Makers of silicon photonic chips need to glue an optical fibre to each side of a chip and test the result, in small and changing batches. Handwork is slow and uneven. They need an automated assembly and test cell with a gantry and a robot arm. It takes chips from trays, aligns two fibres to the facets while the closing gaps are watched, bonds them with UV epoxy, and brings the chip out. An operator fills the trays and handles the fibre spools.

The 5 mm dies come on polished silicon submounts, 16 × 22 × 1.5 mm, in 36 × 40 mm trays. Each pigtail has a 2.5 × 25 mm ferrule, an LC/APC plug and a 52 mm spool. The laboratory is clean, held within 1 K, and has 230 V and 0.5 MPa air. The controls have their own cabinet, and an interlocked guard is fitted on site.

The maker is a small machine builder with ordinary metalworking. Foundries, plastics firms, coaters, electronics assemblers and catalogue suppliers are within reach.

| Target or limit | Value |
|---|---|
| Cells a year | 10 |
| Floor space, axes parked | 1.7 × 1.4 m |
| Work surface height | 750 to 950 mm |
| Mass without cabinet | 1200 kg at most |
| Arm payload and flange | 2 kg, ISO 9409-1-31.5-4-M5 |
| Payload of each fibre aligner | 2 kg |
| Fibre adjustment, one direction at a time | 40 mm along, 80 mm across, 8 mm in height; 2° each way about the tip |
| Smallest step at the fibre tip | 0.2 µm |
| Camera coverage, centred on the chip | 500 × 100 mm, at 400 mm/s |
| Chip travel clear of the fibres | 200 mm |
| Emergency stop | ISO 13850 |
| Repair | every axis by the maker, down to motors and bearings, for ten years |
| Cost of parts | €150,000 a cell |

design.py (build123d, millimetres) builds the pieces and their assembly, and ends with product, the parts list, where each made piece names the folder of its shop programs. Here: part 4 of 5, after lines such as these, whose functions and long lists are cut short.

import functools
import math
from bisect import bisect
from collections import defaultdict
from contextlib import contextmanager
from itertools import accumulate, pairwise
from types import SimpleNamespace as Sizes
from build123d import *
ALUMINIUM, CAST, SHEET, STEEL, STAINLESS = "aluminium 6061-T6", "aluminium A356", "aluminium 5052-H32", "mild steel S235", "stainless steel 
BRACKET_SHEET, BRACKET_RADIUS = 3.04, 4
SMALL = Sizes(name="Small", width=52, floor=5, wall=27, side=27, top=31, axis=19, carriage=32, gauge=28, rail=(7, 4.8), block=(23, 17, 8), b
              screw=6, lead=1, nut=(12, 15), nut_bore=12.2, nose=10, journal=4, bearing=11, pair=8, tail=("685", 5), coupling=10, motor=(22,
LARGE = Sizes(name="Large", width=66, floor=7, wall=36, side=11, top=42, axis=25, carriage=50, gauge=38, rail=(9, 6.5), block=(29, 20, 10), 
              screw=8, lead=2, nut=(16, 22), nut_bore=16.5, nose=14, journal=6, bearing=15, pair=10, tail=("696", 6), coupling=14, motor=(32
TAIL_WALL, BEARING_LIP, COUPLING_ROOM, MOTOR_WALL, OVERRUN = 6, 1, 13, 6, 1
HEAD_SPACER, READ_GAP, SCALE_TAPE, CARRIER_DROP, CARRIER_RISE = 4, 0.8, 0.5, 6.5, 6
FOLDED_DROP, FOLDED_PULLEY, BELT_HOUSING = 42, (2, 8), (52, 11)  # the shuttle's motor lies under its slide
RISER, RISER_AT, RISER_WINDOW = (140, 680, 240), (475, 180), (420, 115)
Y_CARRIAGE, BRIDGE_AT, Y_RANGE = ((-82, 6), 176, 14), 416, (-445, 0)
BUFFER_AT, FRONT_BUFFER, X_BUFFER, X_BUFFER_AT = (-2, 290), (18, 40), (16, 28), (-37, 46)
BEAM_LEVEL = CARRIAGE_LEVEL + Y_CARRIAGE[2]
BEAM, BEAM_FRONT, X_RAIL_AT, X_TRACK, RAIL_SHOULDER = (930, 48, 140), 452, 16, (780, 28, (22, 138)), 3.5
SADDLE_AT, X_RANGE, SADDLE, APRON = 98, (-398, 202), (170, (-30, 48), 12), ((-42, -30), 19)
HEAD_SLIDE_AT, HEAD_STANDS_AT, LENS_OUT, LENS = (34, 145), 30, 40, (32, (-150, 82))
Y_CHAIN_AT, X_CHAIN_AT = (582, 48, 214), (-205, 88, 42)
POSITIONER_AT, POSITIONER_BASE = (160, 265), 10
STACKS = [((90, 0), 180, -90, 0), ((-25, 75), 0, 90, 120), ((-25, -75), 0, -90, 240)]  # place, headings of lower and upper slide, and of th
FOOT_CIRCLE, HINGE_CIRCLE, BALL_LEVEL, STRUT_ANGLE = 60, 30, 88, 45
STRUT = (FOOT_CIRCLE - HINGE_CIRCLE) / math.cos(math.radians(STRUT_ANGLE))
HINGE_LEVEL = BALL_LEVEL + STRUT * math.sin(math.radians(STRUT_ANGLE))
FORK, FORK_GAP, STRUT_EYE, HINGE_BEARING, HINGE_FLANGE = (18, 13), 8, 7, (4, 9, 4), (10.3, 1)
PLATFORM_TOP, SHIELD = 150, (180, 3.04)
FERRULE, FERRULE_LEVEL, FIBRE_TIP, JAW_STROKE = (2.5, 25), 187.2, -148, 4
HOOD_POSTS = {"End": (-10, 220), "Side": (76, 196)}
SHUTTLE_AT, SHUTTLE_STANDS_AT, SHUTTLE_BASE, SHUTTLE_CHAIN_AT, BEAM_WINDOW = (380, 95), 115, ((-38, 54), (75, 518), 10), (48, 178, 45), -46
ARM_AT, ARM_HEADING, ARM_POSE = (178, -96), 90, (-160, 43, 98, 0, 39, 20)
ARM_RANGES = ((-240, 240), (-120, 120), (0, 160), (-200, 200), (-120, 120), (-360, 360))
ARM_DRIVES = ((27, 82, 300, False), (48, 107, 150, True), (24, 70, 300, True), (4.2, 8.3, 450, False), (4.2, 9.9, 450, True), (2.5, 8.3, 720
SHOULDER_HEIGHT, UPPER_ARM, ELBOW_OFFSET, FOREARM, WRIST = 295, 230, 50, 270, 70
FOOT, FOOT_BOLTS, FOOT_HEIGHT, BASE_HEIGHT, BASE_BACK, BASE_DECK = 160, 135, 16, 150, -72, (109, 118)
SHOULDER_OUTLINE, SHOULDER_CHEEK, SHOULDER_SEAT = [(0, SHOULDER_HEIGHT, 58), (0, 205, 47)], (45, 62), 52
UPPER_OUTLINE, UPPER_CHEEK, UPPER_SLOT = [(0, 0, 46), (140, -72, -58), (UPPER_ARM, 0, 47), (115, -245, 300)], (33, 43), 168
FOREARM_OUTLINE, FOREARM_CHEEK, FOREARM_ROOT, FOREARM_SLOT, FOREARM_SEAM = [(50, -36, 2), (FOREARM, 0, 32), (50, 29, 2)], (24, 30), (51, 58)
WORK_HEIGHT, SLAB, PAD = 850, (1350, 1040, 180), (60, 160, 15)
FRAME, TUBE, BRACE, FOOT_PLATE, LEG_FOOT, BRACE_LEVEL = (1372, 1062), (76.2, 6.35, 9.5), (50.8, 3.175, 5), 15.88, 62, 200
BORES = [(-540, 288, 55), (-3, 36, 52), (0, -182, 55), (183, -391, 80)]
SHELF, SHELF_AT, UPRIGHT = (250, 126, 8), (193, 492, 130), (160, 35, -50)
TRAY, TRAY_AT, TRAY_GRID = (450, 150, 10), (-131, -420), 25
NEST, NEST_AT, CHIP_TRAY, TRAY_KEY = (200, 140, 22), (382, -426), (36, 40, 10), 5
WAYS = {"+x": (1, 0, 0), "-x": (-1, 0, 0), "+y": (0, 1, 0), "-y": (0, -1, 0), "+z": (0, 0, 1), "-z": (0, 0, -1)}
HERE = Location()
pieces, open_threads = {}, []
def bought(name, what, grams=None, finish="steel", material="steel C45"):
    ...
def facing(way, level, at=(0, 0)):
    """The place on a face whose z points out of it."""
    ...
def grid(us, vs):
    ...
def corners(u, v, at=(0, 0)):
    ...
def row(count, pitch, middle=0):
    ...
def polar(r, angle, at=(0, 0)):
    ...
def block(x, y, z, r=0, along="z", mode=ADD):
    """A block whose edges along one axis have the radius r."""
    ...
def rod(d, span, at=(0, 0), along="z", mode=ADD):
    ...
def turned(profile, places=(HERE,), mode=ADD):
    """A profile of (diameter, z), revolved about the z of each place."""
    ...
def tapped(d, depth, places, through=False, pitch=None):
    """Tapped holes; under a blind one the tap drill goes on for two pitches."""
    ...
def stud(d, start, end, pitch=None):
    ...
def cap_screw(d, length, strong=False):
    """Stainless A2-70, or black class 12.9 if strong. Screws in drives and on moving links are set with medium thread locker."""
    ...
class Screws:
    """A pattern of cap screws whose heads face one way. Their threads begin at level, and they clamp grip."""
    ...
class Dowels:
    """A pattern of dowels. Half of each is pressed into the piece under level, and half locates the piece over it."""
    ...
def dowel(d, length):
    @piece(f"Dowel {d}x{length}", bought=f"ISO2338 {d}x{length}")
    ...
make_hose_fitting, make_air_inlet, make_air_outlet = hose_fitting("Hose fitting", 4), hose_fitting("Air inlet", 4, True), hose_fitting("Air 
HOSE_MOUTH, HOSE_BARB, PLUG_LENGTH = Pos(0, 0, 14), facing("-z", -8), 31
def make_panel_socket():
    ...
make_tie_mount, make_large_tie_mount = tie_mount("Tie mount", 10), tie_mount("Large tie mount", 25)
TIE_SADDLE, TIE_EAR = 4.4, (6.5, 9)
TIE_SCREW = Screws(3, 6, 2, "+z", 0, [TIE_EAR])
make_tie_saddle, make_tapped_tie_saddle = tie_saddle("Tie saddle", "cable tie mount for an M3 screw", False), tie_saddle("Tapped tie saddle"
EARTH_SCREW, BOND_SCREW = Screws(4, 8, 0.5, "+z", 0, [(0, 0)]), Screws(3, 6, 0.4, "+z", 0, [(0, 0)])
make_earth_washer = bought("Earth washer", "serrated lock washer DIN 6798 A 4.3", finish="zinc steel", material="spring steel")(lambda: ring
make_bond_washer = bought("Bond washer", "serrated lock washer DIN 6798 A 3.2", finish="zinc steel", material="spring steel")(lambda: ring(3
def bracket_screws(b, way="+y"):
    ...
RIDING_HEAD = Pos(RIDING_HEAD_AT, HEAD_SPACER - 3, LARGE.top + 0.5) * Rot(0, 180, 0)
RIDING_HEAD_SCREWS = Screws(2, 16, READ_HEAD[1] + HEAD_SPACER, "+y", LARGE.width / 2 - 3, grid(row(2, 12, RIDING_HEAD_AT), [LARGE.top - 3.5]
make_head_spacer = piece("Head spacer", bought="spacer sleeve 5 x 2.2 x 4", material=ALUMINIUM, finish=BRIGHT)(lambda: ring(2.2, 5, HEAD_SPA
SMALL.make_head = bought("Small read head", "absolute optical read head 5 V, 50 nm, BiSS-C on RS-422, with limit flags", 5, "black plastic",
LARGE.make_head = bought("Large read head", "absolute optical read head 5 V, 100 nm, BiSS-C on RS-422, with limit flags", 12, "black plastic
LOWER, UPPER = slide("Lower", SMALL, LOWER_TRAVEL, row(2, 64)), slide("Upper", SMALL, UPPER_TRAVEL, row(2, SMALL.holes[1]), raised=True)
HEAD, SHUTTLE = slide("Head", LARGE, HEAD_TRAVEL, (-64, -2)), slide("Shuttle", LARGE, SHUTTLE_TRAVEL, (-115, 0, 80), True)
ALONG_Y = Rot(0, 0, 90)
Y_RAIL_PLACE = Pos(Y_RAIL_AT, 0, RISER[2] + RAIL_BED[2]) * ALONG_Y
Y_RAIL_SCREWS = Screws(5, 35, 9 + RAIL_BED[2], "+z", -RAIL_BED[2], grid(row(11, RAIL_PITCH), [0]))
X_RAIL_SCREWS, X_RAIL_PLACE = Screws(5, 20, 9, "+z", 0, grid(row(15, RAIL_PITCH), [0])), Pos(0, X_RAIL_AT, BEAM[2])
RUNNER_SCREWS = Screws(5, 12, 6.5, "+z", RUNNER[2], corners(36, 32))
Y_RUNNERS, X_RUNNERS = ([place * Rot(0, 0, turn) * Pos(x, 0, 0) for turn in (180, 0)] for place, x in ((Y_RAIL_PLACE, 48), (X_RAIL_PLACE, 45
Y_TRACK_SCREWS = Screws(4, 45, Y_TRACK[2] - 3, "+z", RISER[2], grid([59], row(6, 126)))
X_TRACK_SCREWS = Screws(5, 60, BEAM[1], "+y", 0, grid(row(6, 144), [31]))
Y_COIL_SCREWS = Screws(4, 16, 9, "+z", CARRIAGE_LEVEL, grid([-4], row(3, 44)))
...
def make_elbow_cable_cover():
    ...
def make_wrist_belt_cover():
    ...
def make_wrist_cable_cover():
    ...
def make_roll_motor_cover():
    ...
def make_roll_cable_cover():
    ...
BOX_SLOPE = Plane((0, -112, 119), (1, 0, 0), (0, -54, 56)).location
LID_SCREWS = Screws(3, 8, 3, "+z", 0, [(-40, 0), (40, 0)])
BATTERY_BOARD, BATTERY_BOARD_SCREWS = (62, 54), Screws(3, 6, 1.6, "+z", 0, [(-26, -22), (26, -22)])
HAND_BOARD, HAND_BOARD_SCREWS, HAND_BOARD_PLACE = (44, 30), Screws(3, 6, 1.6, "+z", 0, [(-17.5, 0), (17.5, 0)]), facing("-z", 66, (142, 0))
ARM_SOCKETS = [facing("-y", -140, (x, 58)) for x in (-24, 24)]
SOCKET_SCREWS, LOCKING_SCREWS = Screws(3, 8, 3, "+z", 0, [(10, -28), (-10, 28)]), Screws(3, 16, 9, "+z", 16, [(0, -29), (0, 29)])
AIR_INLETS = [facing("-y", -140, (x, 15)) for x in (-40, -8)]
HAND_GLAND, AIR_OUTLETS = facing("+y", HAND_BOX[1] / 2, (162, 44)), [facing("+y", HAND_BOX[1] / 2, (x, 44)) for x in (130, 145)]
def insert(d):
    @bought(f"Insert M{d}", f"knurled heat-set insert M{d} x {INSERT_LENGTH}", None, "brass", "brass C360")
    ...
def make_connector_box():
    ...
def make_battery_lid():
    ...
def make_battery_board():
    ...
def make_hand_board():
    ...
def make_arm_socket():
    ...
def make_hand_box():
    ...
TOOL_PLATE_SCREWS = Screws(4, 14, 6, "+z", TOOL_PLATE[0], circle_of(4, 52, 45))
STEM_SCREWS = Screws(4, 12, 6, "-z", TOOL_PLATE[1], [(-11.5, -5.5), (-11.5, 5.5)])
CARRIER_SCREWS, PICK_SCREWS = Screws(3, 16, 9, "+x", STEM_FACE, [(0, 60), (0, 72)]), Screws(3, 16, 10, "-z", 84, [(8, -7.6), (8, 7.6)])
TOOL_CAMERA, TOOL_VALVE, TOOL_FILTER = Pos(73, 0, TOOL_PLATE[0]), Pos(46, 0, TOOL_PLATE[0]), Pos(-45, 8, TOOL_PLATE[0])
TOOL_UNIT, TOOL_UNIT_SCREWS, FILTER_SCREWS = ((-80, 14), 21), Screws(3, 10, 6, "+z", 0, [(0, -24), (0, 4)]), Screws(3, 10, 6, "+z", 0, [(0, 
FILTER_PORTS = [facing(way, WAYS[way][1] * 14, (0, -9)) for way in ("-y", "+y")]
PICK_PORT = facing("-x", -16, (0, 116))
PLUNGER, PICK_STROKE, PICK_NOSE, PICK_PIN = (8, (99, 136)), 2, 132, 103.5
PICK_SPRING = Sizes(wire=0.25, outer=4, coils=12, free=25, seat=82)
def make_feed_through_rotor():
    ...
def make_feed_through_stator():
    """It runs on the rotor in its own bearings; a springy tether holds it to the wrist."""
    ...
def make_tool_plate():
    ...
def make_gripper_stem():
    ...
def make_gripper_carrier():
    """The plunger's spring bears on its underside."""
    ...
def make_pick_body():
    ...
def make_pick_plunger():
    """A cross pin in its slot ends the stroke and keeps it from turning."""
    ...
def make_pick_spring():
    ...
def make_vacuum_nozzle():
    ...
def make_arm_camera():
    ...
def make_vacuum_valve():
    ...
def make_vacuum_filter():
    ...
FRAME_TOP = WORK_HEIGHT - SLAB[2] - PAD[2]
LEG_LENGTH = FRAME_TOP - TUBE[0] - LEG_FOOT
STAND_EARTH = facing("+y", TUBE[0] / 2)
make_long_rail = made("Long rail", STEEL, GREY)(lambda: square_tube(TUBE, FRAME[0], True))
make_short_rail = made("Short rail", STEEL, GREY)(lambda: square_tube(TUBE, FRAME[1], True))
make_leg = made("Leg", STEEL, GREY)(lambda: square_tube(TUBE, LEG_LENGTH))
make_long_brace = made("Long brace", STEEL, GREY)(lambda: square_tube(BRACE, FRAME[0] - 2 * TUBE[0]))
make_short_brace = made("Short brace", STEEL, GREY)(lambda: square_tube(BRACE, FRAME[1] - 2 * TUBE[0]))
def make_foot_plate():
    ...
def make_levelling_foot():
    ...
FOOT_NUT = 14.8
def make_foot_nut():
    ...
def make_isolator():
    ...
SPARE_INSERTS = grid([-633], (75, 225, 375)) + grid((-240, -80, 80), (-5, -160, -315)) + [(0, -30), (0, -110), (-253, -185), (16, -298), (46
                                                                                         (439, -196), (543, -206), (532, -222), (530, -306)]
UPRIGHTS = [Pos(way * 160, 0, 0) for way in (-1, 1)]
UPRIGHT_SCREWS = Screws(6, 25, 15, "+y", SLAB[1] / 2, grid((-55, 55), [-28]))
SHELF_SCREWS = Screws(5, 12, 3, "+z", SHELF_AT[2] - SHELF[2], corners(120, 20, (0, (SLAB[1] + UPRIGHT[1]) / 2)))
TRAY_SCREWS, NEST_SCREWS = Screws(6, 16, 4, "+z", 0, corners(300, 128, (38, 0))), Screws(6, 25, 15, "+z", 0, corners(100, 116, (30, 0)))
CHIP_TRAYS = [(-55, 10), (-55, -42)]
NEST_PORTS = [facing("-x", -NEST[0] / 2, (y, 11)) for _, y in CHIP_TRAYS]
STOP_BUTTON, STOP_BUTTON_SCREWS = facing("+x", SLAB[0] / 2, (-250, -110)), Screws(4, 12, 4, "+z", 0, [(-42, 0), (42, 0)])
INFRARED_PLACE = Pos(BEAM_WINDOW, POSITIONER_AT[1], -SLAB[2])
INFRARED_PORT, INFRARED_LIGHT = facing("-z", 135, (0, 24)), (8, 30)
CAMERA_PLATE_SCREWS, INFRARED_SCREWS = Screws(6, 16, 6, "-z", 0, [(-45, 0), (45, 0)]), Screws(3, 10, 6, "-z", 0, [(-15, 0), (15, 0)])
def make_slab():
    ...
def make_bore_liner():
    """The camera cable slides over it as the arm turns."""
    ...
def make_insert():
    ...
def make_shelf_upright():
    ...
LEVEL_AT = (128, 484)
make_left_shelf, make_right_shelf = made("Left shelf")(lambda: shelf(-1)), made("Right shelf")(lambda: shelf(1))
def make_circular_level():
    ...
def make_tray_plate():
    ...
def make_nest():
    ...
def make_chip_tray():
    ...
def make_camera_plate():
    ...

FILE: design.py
@bought("Infrared camera", "short-wave infrared GigE camera with lens, beam splitter and port for coaxial light, powered over Ethernet", 380, "black paint", ALUMINIUM)
def make_infrared_camera():
    with BuildPart() as camera:
        block(40, 40, (0, 60), 4)
        turned([(0, 60), (28, 60), (28, 80), (34, 82), (34, 165), (26, 165), (26, 162), (0, 162)])
        block(11, (0, INFRARED_PORT.position.Y + 4.5), (INFRARED_PORT.position.Z, 150), 3)
        tapped(6, 5, [INFRARED_PORT], pitch=0.5)
        INFRARED_SCREWS.tap()
    return camera.part


@bought("Infrared light", "LED spot light 1300 nm, 0.3 A, for a lens's coaxial port, M6 x 0.5", 8, "black paint", ALUMINIUM)
def make_infrared_light():
    """Silicon is clear at its wavelength, so facets and fibre tips are lit through the submount."""
    with BuildPart() as light:
        rod(INFRARED_LIGHT[0], (0, INFRARED_LIGHT[1]))
        stud(6, 0, -4, 0.5)
    return light.part


@bought("Stop button", "emergency stop station, two normally closed contacts, 24 V 2 A", 220, "yellow plastic", "PC")
def make_stop_button():
    with BuildPart() as station:
        block(96, 20, (0, 4), 5)
        block(68, 68, (0, 48), 6)
        turned([(0, 48), (24, 48), (24, 62), (40, 62), (40, 70), (30, 75), (0, 76)])
        rod(18, (-46, -34), (0, 22), "y")
        STOP_BUTTON_SCREWS.clear()
    return station.part


# ---------------------------------------------------------------- Assembly

places, bodies, loom_ties, steps, latest = defaultdict(list), defaultdict(list), {}, [[]], [None]
joins, joints, stops, springs, couples, loops, drives, tools, harnesses, flows = ([] for _ in range(10))


class Site:
    """A frame on one body, in which pieces are put and joints and wires are placed."""

    def __init__(self, body, frame):
        self.body, self.frame = body, frame

    def at(self, place=HERE, body=None):
        return Site(body or self.body, self.frame * place)

    def point(self, *xyz):
        return [round(v, 3) for v in (self.frame * Pos(*xyz)).position]

    def way(self, way):
        return [round(v, 6) for v in ((self.frame * Pos(*WAYS.get(way, way))).position - self.frame.position).normalized()]

    def copy(self, make, place=HERE):
        pieces[make.name] = make.entry
        places[make].append(self.frame * place)
        latest[0] = f"{make.name}-{len(places[make])}"
        bodies[self.body].append(latest[0])
        return latest[0]

    def step(self, copies, way="+z", travel=None):
        """One step of the order; way is where the copies come from, or a list of moves from their place outward."""
        if isinstance(way, list):
            steps[-1].append({"put": copies, "path": [[v * math.hypot(*move) for v in self.way(move)] for move in way]})
        else:
            steps[-1].append({"put": copies, "from": self.way(way), "travel": travel or 300} if steps[-1] else {"put": copies})
        return copies

    def put(self, make, place=HERE, way="+z", travel=None):
        return self.step([self.copy(make, place)], way, travel)[0]

    def put_all(self, make, spots, way="+z", travel=None):
        return self.step([self.copy(make, place) for place in spots], way, travel)

    def screw(self, screws, travel=None, way="+z"):
        copies = [self.copy(cap_screw(screws.d, screws.length, screws.strong), mouth * Pos(0, 0, screws.grip)) for mouth in screws.mouths]
        return self.at(screws.mouths[0]).step(copies, way, travel)

    def run_aside(self, distance):
        """During the last step this body stands further along its slide, clear of the screws under it."""
        steps[-1][-1]["aside"] = {copy: [distance * v for v in self.way("+x")] for copy in bodies[self.body]}

    def pin(self, dowels, into):
        copies = [self.copy(dowel(dowels.d, dowels.length), mouth * Pos(0, 0, -dowels.length / 2)) for mouth in dowels.mouths]
        join("press", into, *self.at(dowels.mouths[0]).step(copies, travel=20))

    @contextmanager
    def group(self, name, way="+z", travel=None):
        """What is put inside is built aside, and then comes in as one."""
        steps.append([])
        yield
        inner = steps.pop()
        steps[-1].append({"group": name, "steps": inner})
        self.step(["@" + name], way, travel)

    def joint(self, name, kind, way, limits=None, place=HERE, **more):
        """A joint at place; gives the site there on the body that it moves, which has the joint's name."""
        site = self.at(place, name)
        joints.append({"name": name, "type": kind, "on": self.body, "moves": name, "at": site.point(0, 0, 0), "axis": site.way(way), **({"range": limits} if limits else {}), **more})
        return site


def join(how, first, *others):
    joins.extend([other, first, how] for other in others)


def vacuum_way(port, mouth, bore, outlet=HOSE_MOUTH):
    flows.append({"of": "air", "bar": 0.8, "in": mouth, "out": port.at(outlet).point(0, 0, -1), "bore": bore})  # 0.8 bar below the room


def fit_chain(chain, site, moving_body, way="-y"):
    """Lays a chain and screws its end links down; it bends as its slide runs."""
    c, copy = chain.size, site.copy(chain.make)
    links = [Sizes(site=end, copy=end.copy(c.make_end)) for end in (site.at(chain.fixed), site.at(chain.moving, moving_body))]
    site.step([copy, *(link.copy for link in links)], way)
    for link in links:
        link.site.screw(c.screws, 45)
    next(joint for joint in joints if joint["name"] == moving_body)["flexes"] = copy
    return Sizes(copy=copy, size=c, fixed=links[0], moving=links[1], length=chain.fixed.position.X + chain.moving.position.X + math.pi * c.radius)


def fit_bearing(rings, shaft_site, housing_site, way, travel=None):
    """Puts a bearing, which stands at the housing's site; gives its inner and its outer ring."""
    return housing_site.step([housing_site.at(body=shaft_site.body).copy(rings[0]), housing_site.copy(rings[1])], way, travel)


def fit_floating_bearing(rings, site, housing, way):
    """Presses a bearing into its housing."""
    join("press", housing, fit_bearing(rings, site, site, way)[1])


def fit_folded_motor(slide, name, nose, turning):
    """The motor comes with its housing, and the belt slides onto the screw's plain wheel; the housing is drawn down in its slots to tighten it."""
    s, level = slide.kind.size, Pos(0, 0, FOLDED_PULLEY[0])
    wheel = fit_pulley(turning.at(level), SHUTTLE_BELT.make_wheel)
    flange = slide.flange = nose.at(FOLDED_MOTOR)
    rotor_site = flange.joint(name + " rotor", "hinge", "+z")
    with nose.group(name + " motor"):
        slide.motor, rotor = flange.step([flange.copy(s.make_motor), rotor_site.copy(s.make_rotor)])
        pinion = fit_pulley(rotor_site.at(Rot(180, 0, 0) * level), SHUTTLE_BELT.make_pinion)
        belt = nose.copy(SHUTTLE_BELT.make_belt, level * Rot(0, 0, -90))
        steps[-1].append({"put": [belt], "in_place": "wound"})
        nose.put(make_belt_housing)
        flange.screw(s.motor_screws)
    nose.screw(BELT_HOUSING_SCREWS)
    couples.append({"follows": rotor_site.body, "drive": turning.body, "between": [pinion, wheel], "belt": belt})
    return rotor


def fit_carriage(slide, name, moving, line, turning):
    """Puts the carriage on a slide's blocks, and then its ball screw, motor and scale; gives the spindle, the nut and the rotor."""
    site, kind, s, end = slide.site, slide.kind, slide.kind.size, slide.kind.end
    with moving.group(name + " carriage"):  # the nut is tightened on its transfer sleeve, which the spindle pushes out
        slide.carriage = moving.put(s.make_carriage)
        nut = moving.put(s.make_nut, facing("+x", s.nut_seat, (0, s.axis)), "-x")
    moving.screw(s.block_screws)
    spindle = turning.put(kind.make_spindle)
    inner, outer = fit_bearing(s.fixed_bearing, turning, line.at(Pos(0, 0, end + BEARING_LIP)), "+z")
    join("press", spindle, inner)
    join("press", slide.body, outer)
    turning.put(s.make_lock_nut, Pos(0, 0, end + s.bearing_wall))
    line.put(s.make_ring_nut, Pos(0, 0, end + s.bearing_wall))
    if kind.riding_head:
        rotor = fit_folded_motor(slide, name, line.at(Pos(0, 0, kind.nose)), turning.at(Pos(0, 0, kind.nose)))
    else:
        coupling = turning.put(s.make_coupling, Pos(0, 0, end + s.bearing_wall + 3.5))
        flange = slide.flange = line.at(Pos(0, 0, kind.nose))
        slide.motor, rotor = line.step([flange.copy(s.make_motor), flange.at(body=turning.body).copy(s.make_rotor)])
        flange.screw(s.motor_screws)
        join("clamp", coupling, spindle, rotor)
    if kind.riding_head:
        join("glue", slide.body, site.put(kind.make_scale, way="+y"))
        moving.put_all(make_head_spacer, RIDING_HEAD_SCREWS.mouths, "+y")
        slide.reader = moving.at(RIDING_HEAD)
        slide.head = slide.reader.put(s.make_head, way="+y")
        moving.screw(RIDING_HEAD_SCREWS)
    else:
        with moving.group(name + " scale"):
            join("glue", moving.put(kind.make_carrier), moving.put(kind.make_scale, way="+y"))
        moving.screw(s.carrier_screws, 30)
        site.put_all(make_head_spacer, s.head_screws.mouths, "+y", 30)
        slide.reader = site.at(Pos(0, HEAD_SPACER, 0))
        slide.head = slide.reader.put(s.make_head)
        site.screw(s.head_screws, 45)
    slide.wall, slide.mount = site.at(facing("+y", s.width / 2, (end + 12, 13))), None
    if s is SMALL:
        slide.mount = slide.wall.put(make_tie_mount)
        join("glue", slide.body, slide.mount)
    return spindle, nut, rotor


def build_slide(site, carrier, name, kind, speed, stands_at=0, **more):
    """Builds a slide and screws it down on its dowels in carrier, with its carriage stands_at from the middle; gives the slide, whose top is the site on top of the carriage."""
    s, slide = kind.size, Sizes(site=site, kind=kind)
    moving = site.joint(name, "slide", "+x", [-kind.travel / 2 - stands_at, kind.travel / 2 - stands_at], Pos(stands_at, 0, s.floor), **more).at(Pos(0, 0, -s.floor))
    line = site.at(facing("+x", 0, (0, s.axis)))
    turning = line.joint(name + " screw", "hinge", "+z")
    site.pin(kind.dowels, carrier)
    with site.group(name + " slide"):
        slide.body = site.put(kind.make_body)
        fit_floating_bearing(s.tail_bearing, line.at(Pos(0, 0, -kind.end - TAIL_WALL)), slide.body, "-z")
        for rail in s.rails:
            site.step([site.copy(kind.make_rail, rail), moving.copy(s.make_block, rail)])
        for covered in (False, True):
            site.screw(kind.rail_screws.where(lambda at: covered == (abs(at.X - stands_at) < s.block[0] / 2 + 3)))
        moving.run_aside(-kind.travel / 2)
        if kind is not UPPER:
            spindle, nut, rotor = fit_carriage(slide, name, moving, line, turning)
    site.screw(kind.foot_screws)
    if kind is UPPER:  # its blocks and carriage stand over its foot screws
        moving.run_aside(-kind.travel / 2)
        spindle, nut, rotor = fit_carriage(slide, name, moving, line, turning)
    couples.append({"follows": turning.body, "drive": name, "ratio": -360 / s.lead, "between": [spindle, nut], "unit": True})
    drives.append({"joint": name, "by": [slide.motor, rotor], "rated": s.newtons[0], "peak": s.newtons[1], "speed": speed, "brake": s is LARGE})
    slide.top = moving.at(Pos(0, 0, s.top))
    return slide


def fit_rail(site, make, screws):
    """Screws a profile rail down and caps its holes."""
    rail = site.put(make)
    site.screw(screws)
    join("press", rail, *site.put_all(make_rail_cap, [Pos(mouth.position.X, 0, 0) for mouth in screws.mouths], travel=20))


def fit_zone_switch(site, place, nut_place):
    switch = site.at(place).put(make_zone_switch, travel=60)
    site.at(nut_place).put(make_switch_nut, travel=60)
    return Sizes(copy=switch, lead=site.at(place * Pos(0, 0, ZONE_SWITCH)))

def build_gantry(bench):
    # The safety relay lets the bridge forward only with the head on the left and the arm parked.
    bridge = bench.joint("Y", "slide", "+y", Y_RANGE, Pos(0, BEAM_FRONT, BEAM_LEVEL), after={"X": ZONE_EDGE[0], "J1": ARM_PARKED - ARM_POSE[0]})
    g = Sizes(bench=bench, bridge=bridge, sides=[])
    for way in (-1, 1):
        riser = bench.at(Pos(way * RISER_AT[0], RISER_AT[1], 0) * Rot(0, 0, 90 - 90 * way))
        moving = riser.at(Pos(0, way * (BRIDGE_AT - RISER_AT[1]), 0), "Y")
        with riser.group(f"riser {len(g.sides) + 1}"):
            stone = riser.put(make_riser)
            join("glue", stone, riser.put(make_y_scale, way="-x"))
            if way > 0:
                join("glue", stone, riser.put(make_zone_strip, Y_ZONE_STRIP, "-x"))
        riser.screw(RISER_SCREWS, 220)
        riser.put(make_rail_bed, Y_RAIL_PLACE)
        fit_rail(riser.at(Y_RAIL_PLACE), make_y_rail, Y_RAIL_SCREWS)
        moving.put_all(make_runner_block, Y_RUNNERS, "+y" if way > 0 else "-y")
        track, coil = riser.step([riser.copy(make_y_magnet_track), moving.copy(make_y_coil)])
        riser.screw(Y_TRACK_SCREWS)
        moving.put(make_y_carriage)
        moving.screw(RUNNER_SCREWS.at(*Y_RUNNERS))
        moving.screw(Y_COIL_SCREWS)
        hanger = moving.at(Pos(0, way * HANGER_AT, 0))
        with hanger.group(f"read head {len(g.sides) + 1}", "-x"):
            hanger.put(make_read_head_hanger)
            reader = hanger.put(make_gantry_read_head, Y_READER, "+x")
            hanger.screw(READER_SCREWS.at(Y_READER))
        hanger.screw(HANGER_SCREWS)
        for out, inward, shift in (("+y", "-y", 0), ("-y", "+y", -RISER[1] - 12)):
            with riser.group(f"stop {len(places[make_end_stop]) + 1}", out):
                riser.put(make_end_stop, Pos(0, shift, 0))
                riser.at(facing(inward, WAYS[out][1] * RISER[1] / 2, BUFFER_AT)).put(make_buffer if way * WAYS[out][1] > 0 else make_front_buffer)
            riser.screw(stop_screws(out))
        g.sides.append(Sizes(riser=riser, stone=stone, moving=moving, hanger=hanger, track=track, coil=coil, reader=reader))
    g.zone_switches = {"Y zone": fit_zone_switch(hanger, Y_ZONE_SWITCH, Y_ZONE_NUT)}
    drives.append({"joint": "Y", "by": [track, coil], "rated": 150, "peak": 520, "speed": 500})
    bridge.put_all(make_gusset, GUSSETS)
    bridge.screw(GUSSET_FOOT_SCREWS.at(*GUSSETS))
    saddle = g.saddle = bridge.joint("X", "slide", "+x", X_RANGE, Pos(SADDLE_AT, 0, 0))
    with bridge.group("beam"):
        g.beam = bridge.put(make_beam)
        fit_rail(bridge.at(X_RAIL_PLACE), make_x_rail, X_RAIL_SCREWS)
        saddle.put_all(make_runner_block, X_RUNNERS, "+x", 600)
    bridge.screw(GUSSET_BEAM_SCREWS.at(*GUSSETS))
    track, g.coil = bridge.step([bridge.copy(make_x_magnet_track), saddle.copy(make_x_coil)], "-y")
    bridge.screw(X_TRACK_SCREWS)
    drives.append({"joint": "X", "by": [track, g.coil], "rated": 110, "peak": 400, "speed": 500})
    join("glue", g.beam, bridge.put(make_x_scale), bridge.put(make_zone_strip, X_ZONE_STRIP))
    for gusset, place in zip(GUSSETS, X_BUFFER_SEATS):
        bridge.at(gusset * place).put(make_x_buffer, travel=12)
    g.brackets = {}
    for site, b, make, way in ((riser, Y_TROUGH, make_y_trough, "+y"), (bridge, X_TROUGH, make_x_trough, "+y"), (bridge, CHAIN_ARM, make_chain_arm, "-y"), (bridge, PLUG_BRACKET, make_plug_bracket, "-y")):
        g.brackets[make] = site.at(b.place).put(make, way=way)
        site.screw(bracket_screws(b, way).at(b.place))
    g.coupler_places = [PLUG_BRACKET.place * facing("-z", 0, point) for point in PLUG_BRACKET.holes[0][1]]
    g.couplers = [bridge.put(make, place) for make, place in zip((make_signal_coupler, make_power_coupler), g.coupler_places)]
    bridge.put_all(make_coupler_nut, [place * Pos(0, 0, -3 - BRACKET_SHEET) for place in g.coupler_places], "-z", 40)
    with saddle.group("saddle"):
        g.saddle_plate = saddle.put(make_saddle)
        g.reader = saddle.put(make_gantry_read_head, X_READER, "-z")
        saddle.screw(READER_SCREWS.at(X_READER))
    saddle.screw(RUNNER_SCREWS.at(*X_RUNNERS))
    saddle.screw(X_COIL_SCREWS)
    g.zone_switches["X zone"] = fit_zone_switch(saddle, X_ZONE_SWITCH, X_ZONE_NUT)
    apron = saddle.put(make_apron, way="-y")
    saddle.screw(APRON_SCREWS)
    g.slide = build_slide(saddle.at(HEAD_SLIDE), apron, "Z", HEAD, 50, HEAD_STANDS_AT)
    head = g.slide.top
    optics = g.optics = head.at(facing("+x", 0, (0, LENS_OUT)))
    with head.group("head"):
        g.plate = head.put(make_head_plate)
        clamps = head.put_all(make_lens_clamp, LENS_CLAMPS)
        head.screw(CLAMP_SCREWS.at(*LENS_CLAMPS))
        g.sensor, g.lamp, g.dispenser = head.put(make_height_sensor, HEIGHT_SENSOR), head.put(make_curing_lamp, CURING_LAMP), head.put(make_dispenser, DISPENSER)
        head.screw(HEAD_UNIT_SCREWS.at(HEIGHT_SENSOR, DISPENSER, CURING_LAMP))
        g.cartridge = head.at(DISPENSER * facing("+x", 0, CARTRIDGE_AT)).put(make_cartridge)
    head.screw(HEAD_PLATE_SCREWS)
    join("clamp", optics.put(make_lens), *clamps)
    head.screw(PINCH_SCREW.at(*LENS_CLAMPS), 100)
    g.light = optics.at(LENS_PORT).put(make_coaxial_light, travel=40)
    g.camera = optics.put(make_head_camera, Pos(0, 0, LENS[1][1]))
    tools.append({"on": g.plate, "at": optics.point(0, 0, LENS[1][0]), "payload_kg": 1})
    g.y_chain = fit_chain(Y_CHAIN, bench.at(Pos(*Y_CHAIN_AT) * ALONG_Y), "Y")
    g.x_chain = fit_chain(X_CHAIN, bridge.at(Pos(*X_CHAIN_AT)), "X", "+y")
    return g


def fit_hinge(eye, platform, hub, strut):
    """The pin goes in with one bearing on it; the other bearing and the preload follow from the far side."""
    rings, seated, far = (make_hinge_inner_ring, make_hinge_outer_ring), Pos(0, 0, HINGE_HALF - HINGE_BEARING[2]), eye.at(Rot(180, 0, 0))
    with eye.group(eye.body + " pin", travel=40):
        pin = eye.put(make_hinge_pin)
        first = fit_bearing(rings, eye, eye.at(seated, platform), "-z", 40)
        eye.put(make_hinge_spacer, Pos(0, 0, STRUT_EYE / 2), "-z")
    second = fit_bearing(rings, eye, far.at(seated, platform), "+z", 40)
    for make, level in ((make_hinge_spacer, 0), (make_wave_washer, HINGE_SPACER), (make_hinge_nut, HINGE_SPACER + WAVE_WASHER)):
        far.put(make, Pos(0, 0, HINGE_HALF + level), travel=40)
    join("press", pin, strut, first[0])
    join("press", hub, first[1], second[1])
    join("glue", pin, second[0])


def build_positioner(bench, name, way):
    # Each slide has its whole stroke when the three feet move together; the controller bars moves that put the shield on the cover or the tool on the shuttle
    site = bench.at(Pos(way * POSITIONER_AT[0], POSITIONER_AT[1], 0) * Rot(0, 0, 90 - 90 * way))
    p = Sizes(name=name, site=site, way=way, slides={}, names=[])
    posts = [(make, place, at[1]) for make, at in zip((make_end_post, make_side_post), HOOD_POSTS.values()) for place in post_places(*at)]
    with site.group(f"{name} positioner"):
        p.base = site.put(make_positioner_base)
        for k, (at, lower_heading, upper_heading, _) in enumerate(STACKS):
            p.slides[f"x{k + 1}"] = build_slide(site.at(Pos(*at, POSITIONER_BASE) * Rot(0, 0, lower_heading)), p.base, f"{name} x{k + 1}", LOWER, 30)
        feet, struts = [], []
        for k, (at, lower_heading, upper_heading, heading) in enumerate(STACKS):
            lower = p.slides[f"x{k + 1}"]
            upper = p.slides[f"y{k + 1}"] = build_slide(lower.top.at(Rot(0, 0, upper_heading - lower_heading)), lower.carriage, f"{name} y{k + 1}", UPPER, 30)
            foot = site.at(body=upper.top.body)
            foot.pin(FOOT_BLOCK_DOWELS.at(Pos(*at, 0)), upper.carriage)
            foot.put((make_middle_foot, make_left_foot, make_right_foot)[k], Pos(*at, 0))
            foot.screw(FOOT_BLOCK_SCREWS.at(Pos(*at, 0)))
            feet.append(foot.at(ball_place(heading)))
        first = feet[0].joint(f"{name} strut 1", "ball", "+z", (-25, 25))
        platform = site.at(body=first.joint(f"{name} platform", "hinge", "+y", (-20, 20), Pos(0, 0, STRUT)).body)
        for k, foot in enumerate(feet):
            strut = foot.at(body=f"{name} strut {k + 1}")
            if k:
                foot.at(body=platform.body).joint(strut.body, "hinge", "+y", (-20, 20), Pos(0, 0, STRUT))
                loops.append({"between": [strut.body, foot.body], "type": "ball", "at": foot.point(0, 0, 0), "axis": foot.way("+z")})
            foot.step([foot.copy(make_ball_socket), strut.copy(make_ball_stud)], travel=30)
            struts.append(strut.put(make_strut, travel=20))
        hub = platform.put(make_platform)
        for k, (*_, heading) in enumerate(STACKS):
            fit_hinge(site.at(Rot(0, 0, heading) * facing("-y", 0, (HINGE_CIRCLE, HINGE_LEVEL)), f"{name} strut {k + 1}"), platform.body, hub, struts[k])
        p.blocks = site.put_all(make_socket_block, SOCKET_BLOCKS)
        site.screw(SOCKET_BLOCK_SCREWS.at(*SOCKET_BLOCKS))
        site.step([site.copy(make, place) for make, place, _ in posts])
        site.screw(POST_SCREW.at(*(place for _, place, _ in posts)))
        p.sockets = [site.at(place * mouth).put(make_panel_socket, travel=30) for place in SOCKET_BLOCKS for mouth in SOCKET_MOUTHS]
        wire_positioner(p)
    site.screw(POSITIONER_SCREWS)
    site.put(make_positioner_cover)
    for _, place, y in posts:
        site.screw(HOOD_SCREW.at(place * post_top(y)))
    platform.pin(PLATFORM_DOWELS, hub)
    platform.put(make_shield)
    front = platform.at(facing("-y" if way > 0 else "+y", -way * TOOL_BRACKET / 2, SPOOL_AT))
    with platform.group(f"{name} tool bracket"):
        bracket = platform.put(make_tool_bracket)
        front.pin(Dowels(*SPOOL_PEG, points=[(0, 0)]), bracket)
        peg = latest[0]
        back = platform.at(facing("+y" if way > 0 else "-y", way * TOOL_BRACKET / 2, ADAPTER_AT))
        adapter = back.put(make_fibre_adapter)
        back.screw(ADAPTER_SCREWS)
    platform.screw(PLATFORM_SCREWS)
    with platform.group(f"{name} gripper"):
        finger, sensor = platform.put(make_gripper_finger), platform.put(make_force_sensor)
        platform.screw(FINGER_SCREWS)
    platform.put(make_sensor_guard)
    platform.screw(SENSOR_SCREWS)
    ferrule = platform.put(make_ferrule)
    lug = platform.at(JAW)
    cylinder, jaw = lug.step([lug.copy(make_clamp_cylinder), lug.joint(f"{name} jaw", "slide", "+z", (0, JAW_STROKE)).copy(make_clamp_jaw)], travel=40)
    drives.append({"joint": f"{name} jaw", "by": [cylinder, jaw], "rated": 3.5, "peak": 3.5, "speed": 50})  # at 0.5 MPa, less its return spring
    join("rests", finger, ferrule)  # the jaw holds it down
    with front.group(f"{name} spool", travel=40):
        spool, magnet = front.put(make_fibre_spool), front.put(make_spool_magnet)
    join("glue", spool, magnet)
    join("magnet", peg, magnet)
    h, rear = Harness(f"{name} gripper lines"), way * TOOL_BRACKET / 2  # they run behind the bracket, and down under the riser
    h.end("cylinder", platform.at(JAW_PORT), cylinder, "fitting")
    h.end("sensor", on_face(platform, (-52, way * FORCE_SENSOR[1] / 2, 191), (0, way, 0), "+x"), sensor, "lead")
    h.end("patch cord", back.at(facing("+x", ADAPTER_BOOT[0], (0, ADAPTER_BOOT[1]))), adapter, "lead")
    for key, at, d in (("front", (-8, rear, 191), 3.6), ("rear", (106, rear, 179), 4.2)):
        h.tie(key, on_face(platform, at, (0, way, 0), "+x"), bracket, d)
    h.outlet("cabinet", site, 266, 8 * way)
    h.run("cylinder", "front", (platform, (-70, 12 * way + 7, 207)))
    h.run("sensor", "front", (platform, (-40, 24 * way, 191)))
    h.run("front", "rear", (platform, (50, 17 * way, 195)))
    h.run("patch cord", "rear")
    h.run("rear", "cabinet", (site, (160, 30 * way, 160), (215, 55 * way, 105), (250, 28 * way, 40)))
    h.cable(("white PU hose 2x1.2", 2), "cabinet", "cylinder")
    h.cable(("grey 4x0.03 flex sensor cable", 1.8), "cabinet", "sensor")
    h.cable(("grey bend-insensitive fibre patch cord", 1.6), "cabinet", "patch cord")
    h = Harness(f"{name} fibre")
    h.end("ferrule", on_face(platform, (FINGER_NOSE[1], 0, FERRULE_LEVEL), "+x", "+y"), ferrule, "lead")
    h.end("spool", on_face(platform, (SPOOL_AT[0] - 12, -17 * way, SPOOL_AT[1] + 23), "-x", "+y"), spool, "lead")
    h.run("ferrule", "spool", (platform, (-88, -15 * way, 188), (-30, -20 * way, 193)))
    h.cable(("blue fibre", 2), "spool", "ferrule")
    tools.append({"on": hub, "at": platform.point(0, 0, PLATFORM_TOP), "payload_kg": 2})
    return p


def build_shuttle(bench):
    with bench.group("shuttle stand"):
        base = bench.put(make_shuttle_base)
        pedestal = bench.put(make_shuttle_pedestal)
        bench.screw(PEDESTAL_SCREWS)
        bench.put(make_chain_ledge)
        bench.screw(LEDGE_SCREWS)
    bench.screw(SHUTTLE_BASE_SCREWS)
    shuttle = build_slide(bench.at(SHUTTLE_PLACE), pedestal, "shuttle", SHUTTLE, 100, SHUTTLE_STANDS_AT)
    holder = shuttle.top
    with holder.group("chip holder"):
        holder.pin(SPOOL_PEGS, table := holder.put(make_chip_holder))
        join("glue", table, *holder.put_all(make_prism, [Pos(0, y, PRISM_LEVEL) for y in (0, BEAM_WINDOW)]))
        join("glue", chuck := holder.put(make_vacuum_chuck), holder.put(make_calibration_target, TARGET_PLACE))
        holder.screw(CHUCK_SCREWS)
        shuttle.ports = [holder.at(port).put(make_elbow_fitting) for port in CHUCK_PORTS]
    holder.screw(HOLDER_SCREWS)
    join("rests", chuck, holder.put(make_chip))
    for port, at in zip(CHUCK_PORTS, [(GROOVES_AT[1], 0), *DIE_SEATS]):
        vacuum_way(holder.at(port), holder.point(*at, CHUCK_SEAT - 2), 1, ELBOW_MOUTH)
    shuttle.base, shuttle.chain = base, fit_chain(SHUTTLE_CHAIN, bench.at(Pos(*SHUTTLE_CHAIN_AT) * ALONG_Y), "shuttle")
    return shuttle


def fit_pulley(site, make):
    wheel = site.put(make)
    site.at(make.screw_place).put(make.make_screw, travel=30)
    return wheel


def fit_reducer(gear, housing_site, output_site, name):
    """Puts a reducer and screws it down; gives the site of its input."""
    at = housing_site.at(gear.place)
    wave = at.joint(name + " input", "hinge", "+z")
    way = "+z" if gear.screws.grip < gear.thick else "-z"
    with at.group(name + " reducer", way):
        _, output, plug = at.step([at.copy(gear.make_housing), output_site.copy(gear.make_output), wave.copy(gear.make_input)])
        if not gear.forked:
            output_site.pin(gear.output_dowel, output)
        if gear.pulley_at:
            gear.wheel = fit_pulley(wave.at(Pos(0, 0, gear.pulley_at[0])), gear.make_wheel)
        if gear.sleeve:
            join("press", output, output_site.put(gear.make_liner))
    at.screw(gear.disc_screws or gear.screws)
    couples.append({"follows": wave.body, "drive": name, "ratio": -gear.ratio if way == "+z" else gear.ratio, "between": [plug, output], "unit": True})
    return wave


def fit_servo(name, motor, site):
    rotor_site = site.joint(name + " rotor", "hinge", "+z")
    stator, rotor = site.step([site.copy(motor.make_stator), rotor_site.copy(motor.make_rotor)])
    rated, peak, speed, brake = ARM_DRIVES[int(name[1]) - 1]
    drives.append({"joint": name, "by": [stator, rotor], "rated": rated, "peak": peak, "speed": speed, "brake": brake})
    return rotor_site, stator, rotor


def fit_belt_drive(name, gear, link, wave, make_plate, way="+z", spacer=None):
    """The belt is looped over the motor's flanged pinion on the bench, and slides onto the plain wheel as the motor goes in."""
    site = link.at(gear.motor_place)
    if spacer:
        link.at(gear.plate_screws.mouths[0]).step([link.copy(spacer, mouth) for mouth in gear.plate_screws.mouths])
    middle = (gear.motor_place.inverse() * gear.place * Pos(0, 0, sum(gear.pulley_at) / 2)).position.Z
    with site.group(name + " motor", way):
        rotor_site, stator, rotor = fit_servo(name, gear.motor, site)
        site.put(make_plate)
        site.screw(gear.motor.screws)
        pinion = fit_pulley(rotor_site.at(Pos(0, 0, middle - gear.width / 2)), gear.make_pinion)
        toward = (gear.place.inverse() * gear.motor_place).position
        belt = link.copy(gear.make_belt, gear.place * Pos(0, 0, gear.pulley_at[0]) * Rot(0, 0, math.degrees(math.atan2(toward.Y, toward.X))))
        steps[-1].append({"put": [belt], "in_place": "wound"})
    link.screw(gear.plate_screws)
    couples.append({"follows": rotor_site.body, "drive": wave.body, "between": [pinion, gear.wheel], "belt": belt})  # the belt has teeth, and the tooth counts give the ratio
    return stator


def arm_joint(site, k, way, place):
    (low, high), angle = ARM_RANGES[k - 1], ARM_POSE[k - 1]
    return site.joint(f"J{k}", "hinge", way, [low - angle, high - angle], place * Rot(*(angle * v for v in WAYS[way])))


def fit_pitch_joint(name, gear, pin, fork, link, make_link, make_plate, way, spacer=None):
    """A link goes into its fork; the reducer enters from one side and the trunnion from the other."""
    seat_level = gear.place.position.Y
    with link.group(make_link.name.lower(), way):
        casting = link.casting = link.put(make_link)
        if gear.forked:
            link.pin(gear.output_dowel.at(facing("+y", seat_level)).turned_over(), casting)
        if make_link is make_elbow:
            fit_loom_tie(link, "elbow", [(0, 0, 12), (-28, -20, 0), (0, 0, 200)])
        fit_floating_bearing(pin.bearing, link.at(facing("-y", pin.cheek + 1 + pin.ring[2] - seat_level)), casting, "+z")
    wave = fit_reducer(gear, fork, link.at(facing("+y", seat_level)), name)
    link.at(facing("+y", seat_level)).screw(gear.output_screws)
    cheek = fork.at(facing("-y", -seat_level, (gear.place.position.X, gear.place.position.Z)))
    cheek.put(pin.make)
    cheek.screw(pin.screws)
    return fit_belt_drive(name, gear, fork, wave, make_plate, spacer=spacer)


def fit_earth_screw(site, screw=EARTH_SCREW, make_washer=make_earth_washer):
    """Its washer bites into the bare metal; gives the screw."""
    site.put(make_washer, travel=20)
    return site.screw(screw, 20)[0]


def fit_loom_tie(link, key, way="+z"):
    """Screws a saddle of the loom to a link; way is in the saddle's frame."""
    site = link.at(LOOM_TIES[key])
    loom_ties[key] = site, site.put(make_tapped_tie_saddle if key in BACK_SCREWS else make_tie_saddle, way=way)
    link.screw(BACK_SCREWS.get(key) or TIE_SCREW.at(LOOM_TIES[key]))


def fit_cover(link, make, way, level, points, place=HERE):
    copy = link.put(make, Pos(0, level * WAYS[way][1], 0) * place, way)
    link.screw(side_screws(points, way, level))
    return copy


def fit_inserts(site, shell, d, mouths):
    join("press", shell, *site.at(mouths[0]).step([site.copy(insert(d), mouth) for mouth in mouths]))  # pressed in hot

def build_arm(bench, slab):
    base = bench.at(Pos(*ARM_AT, 0))
    shoulder = arm_joint(base, 1, "+z", Rot(0, 0, ARM_HEADING))
    upper = arm_joint(shoulder, 2, "+y", Pos(0, 0, SHOULDER_HEIGHT) * Rot(0, -90, 0))
    elbow = arm_joint(upper, 3, "+y", Pos(UPPER_ARM, 0, 0))
    forearm = arm_joint(elbow, 4, "+x", Pos(0, 0, ELBOW_OFFSET))
    wrist = arm_joint(forearm, 5, "+y", Pos(FOREARM, 0, 0))
    flange = arm_joint(wrist, 6, "+x", Pos(WRIST, 0, 0)).at(facing("+x", 0) * Rot(0, 0, 90))
    motors = {}
    base.pin(FOOT_DOWELS, slab)
    with base.group("arm", travel=700):
        base.put(make_arm_base)
        base.earth, *base.bonds = (fit_earth_screw(base.at(spot)) for spot in (EARTH_SPOT, *BOND_SPOTS))
        base.put(make_blanking_screw, SPARE_EARTH, travel=20)
        base.screw(DECK_SCREWS)
        motors[1] = fit_belt_drive("J1", J1, base, fit_reducer(J1, base, shoulder.at(J1.place), "J1"), make_base_motor_plate, "-z", make_base_spacer)
        shoulder.casting = shoulder.put(make_shoulder)
        shoulder.at(J1.place).screw(J1.output_screws)
        motors[2] = fit_pitch_joint("J2", J2, SHOULDER_PIN, shoulder, upper, make_upper_arm, make_base_motor_plate, "+x")
        motors[3] = fit_pitch_joint("J3", J3, ELBOW_PIN, upper, elbow, make_elbow, make_elbow_motor_plate, "+z", make_elbow_spacer)
        with forearm.group("forearm", "+x"):
            forearm.casting = forearm.put(make_forearm)
            motors[4] = fit_belt_drive("J4", J4, forearm, fit_reducer(J4, forearm, forearm.at(J4.place, "J3"), "J4"), make_roll_motor_plate, [(0, 0, -20), (-20, 0, 0), (0, 0, -300)], make_roll_spacer)
            forearm.at(LOOM_TIES["forearm"]).put(make_tie_sleeve, Pos(*TIE_EAR, -TIE_SLEEVE), [(0, 0, 15), (0, 200, 0)])
            fit_loom_tie(forearm, "forearm", [(0, 0, 5), (0, 200, 0)])
        forearm.at(J4.place, "J3").screw(J4.output_screws)
        with forearm.group("bulkhead", "+x"):
            fit_inserts(forearm, forearm.put(make_forearm_bulkhead), 3, BULKHEAD_SCREWS.mouths)
        forearm.screw(BULKHEAD_SCREWS)
        motors[5] = fit_pitch_joint("J5", J5, WRIST_PIN, forearm, wrist, make_wrist, make_pitch_motor_plate, "+x", make_roll_spacer)
        nose = wrist.at(J6.motor_place)
        with nose.group("J6 drive"):
            turning = nose.at(body="J6 input")
            motors[6], rotor = nose.step([nose.copy(FLANGE_SERVO.make_stator), turning.copy(FLANGE_SERVO.make_rotor)])
            nose.put(make_flange_motor_disc)
            nose.screw(FLANGE_MOTOR_SCREWS)
            wave = fit_reducer(J6, wrist, flange.at(facing("-z", -8 - J6.length)), "J6")
            wave.at(facing("+x", J6.shaft / 2 - 0.5 + 3, (0, J6.top + HUB_SCREW.level))).put(set_screw(2, 3), travel=30)
        wrist.screw(J6.screws.at(J6.place))
        drives.append(dict(zip(("joint", "by", "rated", "peak", "speed", "brake"), ("J6", [motors[6], rotor], *ARM_DRIVES[5]))))
        tool_flange = flange.put(make_tool_flange)
        flange.at(facing("-z", -8 - J6.length)).screw(J6.output_screws)
        links = Sizes(base=base, shoulder=shoulder, upper=upper, elbow=elbow, forearm=forearm, wrist=wrist, flange=flange, motors=motors)
        base.at(LOOM_POST).put(make_loom_post)
        for key, link in (("base", base), ("shoulder", shoulder), ("upper arm", upper), ("elbow side", elbow), ("cheek", forearm)):
            fit_loom_tie(link, key)
        links.earths = {}
        for (key, spot), link in zip(LINK_EARTHS.items(), (base, shoulder, upper, elbow, forearm, wrist)):
            links.earths[key] = link.at(spot), fit_earth_screw(link.at(spot), BOND_SCREW, make_bond_washer)
        links.open_at = latest[0]
        with base.group("connector box", "-y"):
            links.box = base.put(make_connector_box)
            fit_inserts(base, links.box, 3, SOCKET_SCREWS.at(*ARM_SOCKETS).mouths)
            fit_inserts(base, links.box, 5, AIR_INLETS)
            fit_inserts(base.at(BOX_SLOPE), links.box, 3, LID_SCREWS.mouths + BATTERY_BOARD_SCREWS.mouths)
            links.sockets = base.put_all(make_arm_socket, ARM_SOCKETS, "-y")
            base.screw(SOCKET_SCREWS.at(*ARM_SOCKETS))
            links.inlets = base.put_all(make_air_inlet, AIR_INLETS, "-y")
            slope = base.at(BOX_SLOPE)
            links.battery = slope.put(make_battery_board)
            slope.screw(BATTERY_BOARD_SCREWS)
        base.screw(CABLE_BOX_SCREWS)
        slope.put(make_battery_lid)
        slope.screw(LID_SCREWS)
        with forearm.group("hand box"):
            links.hand_box = forearm.put(make_hand_box)
            fit_inserts(forearm, links.hand_box, 3, TIE_SCREW.at(LOOM_TIES["hand box"]).mouths)
            fit_loom_tie(forearm, "hand box")
            fit_inserts(forearm, links.hand_box, 5, AIR_OUTLETS)
            fit_inserts(forearm, links.hand_box, 8, [HAND_GLAND])
            fit_inserts(forearm.at(HAND_BOARD_PLACE), links.hand_box, 3, HAND_BOARD_SCREWS.mouths)
            links.hand_board = forearm.at(HAND_BOARD_PLACE).put(make_hand_board)
            forearm.at(HAND_BOARD_PLACE).screw(HAND_BOARD_SCREWS)
            links.outlets = forearm.put_all(make_air_outlet, AIR_OUTLETS, "+y")
            links.gland = forearm.at(HAND_GLAND).put(make_panel_socket)
        wire_arm(links)
        forearm.screw(HAND_BOX_SCREWS)
        join("glue", elbow.casting, elbow.put(make_elbow_plug, way="-x"))
        wrist.put(make_wrist_cap, way=[(-2, 0, 0), (-70, 0, 75)])
        wrist.screw(WRIST_CAP_SCREWS, 50)
        links.belt_cover = fit_cover(shoulder, make_shoulder_cover, "+y", SHOULDER_CHEEK[1], SHOULDER_COVER_POINTS)
        fit_cover(shoulder, make_shoulder_cover, "-y", SHOULDER_CHEEK[1], SHOULDER_COVER_POINTS, Rot(0, 0, 180))
        fit_cover(upper, make_elbow_belt_cover, "+y", UPPER_CHEEK[1], UPPER_COVER_POINTS)
        fit_cover(upper, make_elbow_cable_cover, "-y", UPPER_CHEEK[1], UPPER_COVER_POINTS + [polar(37, -15, (UPPER_ARM, 0))])
        fit_cover(forearm, make_roll_motor_cover, "+y", FOREARM_CHEEK[1], ROOT_COVER_POINTS)
        fit_cover(forearm, make_roll_cable_cover, "-y", FOREARM_CHEEK[1], ROOT_COVER_POINTS)
        fit_cover(forearm, make_wrist_belt_cover, "+y", FOREARM_CHEEK[1], FOREARM_COVER_POINTS[:4])
        fit_cover(forearm, make_wrist_cable_cover, "-y", FOREARM_CHEEK[1], FOREARM_COVER_POINTS)
    for way in (-1, 1):
        base.screw(Screws(8, 30, FOOT_SCREWS.grip, "+z", 0, grid([way * FOOT_BOLTS / 2], row(2, FOOT_BOLTS))), way=[(0, 0, 40), (way * 10, 0, 0), (0, -600, 0)])
    tools.append({"on": tool_flange, "at": flange.point(0, 0, 0), "payload_kg": 2})
    links.stator_site = flange.at(Rot(0, 0, -ARM_POSE[5]), wrist.body)
    with flange.group("feed-through", travel=40):
        links.rotor, links.stator = flange.step([flange.copy(make_feed_through_rotor), links.stator_site.copy(make_feed_through_stator)])
        join("press", links.rotor, flange.put(dowel(5, 10), Pos(15.75, 0, -5)))
    flange.screw(TOOL_SCREWS, 40)
    wrist.screw(TETHER_SCREW, 40)
    with flange.group("pick tool", travel=25):
        links.tool_plate = flange.put(make_tool_plate)
        flange.put(make_gripper_stem)
        flange.screw(STEM_SCREWS)
        with flange.group("pick head", "+x"):
            flange.put(make_gripper_carrier)
            body = flange.put(make_pick_body)
            flange.screw(PICK_SCREWS)
            spring = flange.put(make_pick_spring, Pos(0, 0, PICK_SPRING.seat))
            nozzle = flange.joint("nozzle", "slide", "-z", (0, PICK_STROKE), Pos(0, 0, PICK_NOSE)).at(Pos(0, 0, -PICK_NOSE))
            plunger = nozzle.put(make_pick_plunger)
            join("press", body, pin := flange.at(facing("-x", 10, (0, PICK_PIN))).put(dowel(3, 20)))
            nozzle.put(make_vacuum_nozzle, Pos(0, 0, PLUNGER[1][1]))
            links.pick_port = flange.at(PICK_PORT).put(make_hose_fitting)
        flange.screw(CARRIER_SCREWS)
        springs.append({"copy": spring, "from": [flange.body, flange.point(0, 0, PICK_SPRING.seat)], "to": [nozzle.body, flange.point(0, 0, PLUNGER[1][0])]})
        stops.extend({"joint": "nozzle", "at": at, "between": [plunger, pin]} for at in (0, PICK_STROKE))
        links.camera, links.valve = flange.put(make_arm_camera, TOOL_CAMERA, "-z"), flange.put(make_vacuum_valve, TOOL_VALVE, "-z")
        flange.screw(TOOL_UNIT_SCREWS.at(TOOL_CAMERA, TOOL_VALVE))
        flange.put(make_vacuum_filter, TOOL_FILTER, "-z")
        flange.screw(FILTER_SCREWS.at(TOOL_FILTER))
        links.filter_ports = [flange.at(TOOL_FILTER * port).put(make_hose_fitting) for port in FILTER_PORTS]
    flange.screw(TOOL_PLATE_SCREWS, 15)
    vacuum_way(flange.at(PICK_PORT), flange.point(0, 0, PLUNGER[1][1] + 11), 0.9)
    return links


def build_stand(floor):
    side = TUBE[0]
    feet = corners(FRAME[0] - side, FRAME[1] - side)
    sides = [(Rot(0, 0, 90 * k) * Pos(0, (side - FRAME[1 - k % 2]) / 2, 0), k % 2) for k in range(4)]
    with floor.group("stand"):
        rails = [floor.put((make_long_rail, make_short_rail)[short], place * Pos(0, 0, FRAME_TOP - side / 2)) for place, short in sides]
        legs = floor.put_all(make_leg, [Pos(*at, LEG_FOOT + LEG_LENGTH / 2) * Rot(0, 90, 0) for at in feet], "-z")
        for k, (place, short) in enumerate(sides):
            pair = [legs[n] for n in ((0, 2), (2, 3), (3, 1), (1, 0))[k]]
            join("weld", rails[k], rails[k - 1], *pair)  # MIG
            join("weld", floor.at(place).put((make_long_brace, make_short_brace)[short], Pos(0, 0, BRACE_LEVEL), "-y"), *pair)
        for leg, at in zip(legs, feet):
            join("weld", leg, floor.put(make_foot_plate, Pos(*at, LEG_FOOT - FOOT_PLATE), "-z"))
        for k, at in enumerate(feet):
            with floor.group(f"foot {k + 1}", "-z"):
                floor.put(make_levelling_foot, Pos(*at, 0))
                floor.put(make_foot_nut, Pos(*at, LEG_FOOT - FOOT_PLATE - FOOT_NUT))
    stud = floor.at(sides[0][0] * Pos(0, 0, FRAME_TOP - side / 2) * STAND_EARTH)
    screw, h = fit_earth_screw(stud), Harness("stand earth")
    h.end("stud", on_face(stud, (0, 0, EARTH_SCREW.grip), "+y", "+z"), screw, "ring M4")
    h.end("cabinet", stud.at(facing("-y", 130, (0, 6))), None, "open")
    h.run("stud", "cabinet")
    h.wires("", PHASES[3:], "cabinet", "stud", "4 mm2", 0)
    pads = floor.put_all(make_isolator, [Pos(*at, FRAME_TOP) for at in corners(FRAME[0] - side - 6, 600)])
    join("glue", rails[3], *pads[:2])
    join("glue", rails[1], *pads[2:])
    slab = floor.put(make_slab, Pos(0, 0, WORK_HEIGHT))
    joins.extend([slab, pad, "rests"] for pad in pads)
    return slab


def build_fixtures(bench):
    bench.put_all(make_shelf_upright, UPRIGHTS, "+y")
    bench.screw(UPRIGHT_SCREWS.at(*UPRIGHTS))
    bench.put(make_left_shelf, UPRIGHTS[0])
    join("glue", bench.put(make_right_shelf, UPRIGHTS[1]), bench.put(make_circular_level, UPRIGHTS[1] * Pos(*LEVEL_AT, SHELF_AT[2] - 1)))
    bench.screw(SHELF_SCREWS.at(*UPRIGHTS))
    bench.put(make_tray_plate, Pos(*TRAY_AT, 0))
    bench.screw(TRAY_SCREWS.at(Pos(*TRAY_AT, 0)))
    nest = bench.at(Pos(*NEST_AT, 0))
    body = nest.put(make_nest)
    nest.screw(NEST_SCREWS)
    joins.extend([tray, body, "rests"] for tray in nest.put_all(make_chip_tray, [Pos(*at, NEST[2] - 2) for at in CHIP_TRAYS]))
    for port, (x, y) in zip(NEST_PORTS, CHIP_TRAYS):
        vacuum_way(nest.at(port), nest.point(x - 12, y, NEST[2] - 4), 1.8)
    return Sizes(site=nest, ports=nest.put_all(make_hose_fitting, NEST_PORTS, "-x", 40))


def build_cell():
    floor = Site("frame", HERE)
    bench = floor.at(Pos(0, 0, WORK_HEIGHT))
    slab = build_stand(floor)
    join("glue", slab, *bench.put_all(make_insert, [Pos(*at, 0) for at in SPARE_INSERTS]))
    for way, level in (("+z", 0), ("-z", -SLAB[2])):
        join("glue", slab, bench.at(facing(way, level, BORES[3][:2])).put(make_bore_liner, travel=40))
    under = bench.at(INFRARED_PLACE)
    with under.group("infrared camera", "-z", 200):
        infrared = under.put(make_infrared_camera)
        light = under.at(INFRARED_PORT).put(make_infrared_light, way=[(0, 0, 10), (60, 0, 0)])
        under.put(make_camera_plate, way="-z")
        under.screw(INFRARED_SCREWS)
    under.screw(CAMERA_PLATE_SCREWS, 100)
    button = bench.at(STOP_BUTTON).put(make_stop_button)
    bench.screw(STOP_BUTTON_SCREWS.at(STOP_BUTTON))
    wire_bench(bench, infrared, light, button)
    shuttle = build_shuttle(bench)
    wire_shuttle(bench, shuttle)
    positioners = [build_positioner(bench, "left", -1), build_positioner(bench, "right", 1)]
    for positioner in positioners:
        plug_positioner(bench, slab, positioner)
    nest = build_fixtures(bench)
    wire_gantry(build_gantry(bench))
    plug_arm(bench, build_arm(bench, slab), nest)


# ---------------------------------------------------------------- Wiring
# The controllers stand in a cabinet of their own, so every cable ends under the slab. Rails and drivers:
#   200 V AC, 6 A    arm controller: six servo amplifiers -> arm power cable -> J1 to J3 (1 A each) and J4 to J6 (0.6 A each)
#   72 V DC, 15 A    three linear-motor drives -> gantry cables -> both Y coils and the X coil (2.5 A each, 9 A peak)
#   24 V DC, 15 A    DC servo drives -> twelve positioner motors (0.5 A each), Z and shuttle motors (2.5 A each); brake outputs -> J2, J3, J5, Z and
#                    shuttle (0.3 A each); hand board -> vacuum valve; height sensor; both force sensors; both zone switches; valves of both fibre clamps and the dispenser;
#                    LED drivers -> curing lamp (0.7 A), coaxial light (0.35 A) and infrared light (0.3 A)
#   5 V DC, 3 A      RS-422 inputs <- seventeen read heads and six serial encoders; the battery board's 3.6 V cells keep the encoders' turns
#   48 V over Ethernet, 0.3 A    three cameras
#   Each rail has its breaker in the cabinet, each drive trips at its motor's current, and each other branch leaves through a fuse of its own:
#   0.5 A for the hand's supply, each brake, each sensor, each zone switch, each light and each 5 V feed; 1 A for the lamp. The hand board fuses the tool's cable with 0.2 A.
#   The stop button's two contacts open the safety relay, which cuts the 200, 72 and 24 V drive rails. The brakes then close, and the normally closed
#   contacts of the gantry's contactors short the phases of its three coils, which brakes X and Y. The same relay is opened by the gantry's limit sensors,
#   through two cores of each read head's cable, and by the zone switches, which have cables of their own; in the cabinet the arm controller's
#   parked output is in series with the X zone switch.
#   Earth: the stand and the arm's base each have a 4 mm2 lead, both socket shells are bonded to the base, and each 200 V or 72 V motor has its PE core.
#   A 0.5 mm2 lead bonds each link of the arm to the one before it: 0.07 ohm from the wrist to the base.

CUT_LENGTHS = {  # the free length of each run
    "stand earth": [125],
    "infrared camera cable": [105],
    "infrared light cable": [232],
    "stop cable": [120],
    "shuttle cables": [255, 285],
    "shuttle chain": [302, 130, 95, 95, 170, 435],
    "loom 1": [50, 270, 90, 46, 41, 70, 90, 46, 50, 70, 145, 86, 70],
    "loom 2": [50, 70, 150, 90, 70, 41, 145, 90, 46, 50, 55, 105, 90, 70],
    "gripper lines": [125, 55, 125, 39, 540],
    "fibre": [200],
    "cartridge hose": [120],
    "filter hose": [110],
    "pick hose": [155],
    "tool camera lead": [140],
    "tool valve lead": [70],
    "tool air 1 lead": [88],
    "tool air 2 lead": [102],
    "positioner cables 1": [355, 135, 160, 180],
    "positioner cables 2": [355, 180, 160, 135],
    "head lead": [360],
    "coil lead": [125],
    "gantry": [800, 515, 335, 385, 340, 660, 358, 155, 290, 290, 240, 220, 250, 240, 325, 295, 545, 475, 500, 135, 140, 140, 100, 110, 320, 180],
    "arm loom": [65, 56, 70, 90, 70, 85, 360, 285, 140, 218, 106, 94, 94, 60, 180, 80, 80, 100, 100, 90, 80, 55, 60, 24, 32, 50, 55, 65, 50, 30, 52, 38, 65],
    "socket bond": [110],
    "hand socket": [35],
    "arm power cable": [315],
    "arm signal cable": [310],
    "arm earth": [525],
    "air hose 1": [345],
    "air hose 2": [330],
    "air hose 3": [265],
    "air hose 4": [295],
    "tool lines": [370, 120, 45, 100, 44, 110, 45],
    "arm camera cable": [620, 425, 1380],
}
MOTOR_CABLE, SIGNAL_CABLE, CAMERA_CABLE = ("4x0.34 screened chain cable", 4.8), ("8x0.05 screened chain cable", 3.4), ("black Cat6 robot cable", 5.5)
HEAD_CABLE, SWITCH_CABLE = ("green 12x0.05 screened chain cable", 4.9), ("4x0.14 chain cable", 3.9)
PHASES = [("U", "red"), ("V", "white"), ("W", "black"), ("PE", "green-yellow")]
DC_MOTOR, BRAKE = [("M+", "red"), ("M-", "black")], [("B+", "yellow"), ("B-", "brown")]
ENCODER, BACK_UP = [("5V", "orange"), ("0V", "blue"), ("DATA+", "green"), ("DATA-", "violet")], [("BAT", "pink"), ("GND", "grey")]
CLOCK, LED = [("CLOCK+", "grey"), ("CLOCK-", "white")], [("LED+", "red"), ("LED-", "black")]
GANTRY_HEAD = [("5V", "brown"), ("0V", "white"), ("A+", "red"), ("A-", "blue"), ("B+", "yellow"), ("B-", "green"), ("REF+", "violet"), ("REF-", "grey"), ("LIMIT_P", "pink"), ("LIMIT_Q", "black")]
ZONE_CORES = [("24V", "brown"), ("OUT1", "white"), ("0V", "blue"), ("OUT2", "black")]
CORE, LAY_UP = {0.05: 0.7, 0.08: 0.8, 0.14: 0.9}, {2: 2, 4: 2.4, 6: 3}  # a PTFE core's diameter by its mm2; a twisted group's, in cores, by their number
JACKET = 0.4  # what a thin PTFE jacket, with or without a served screen, adds to that
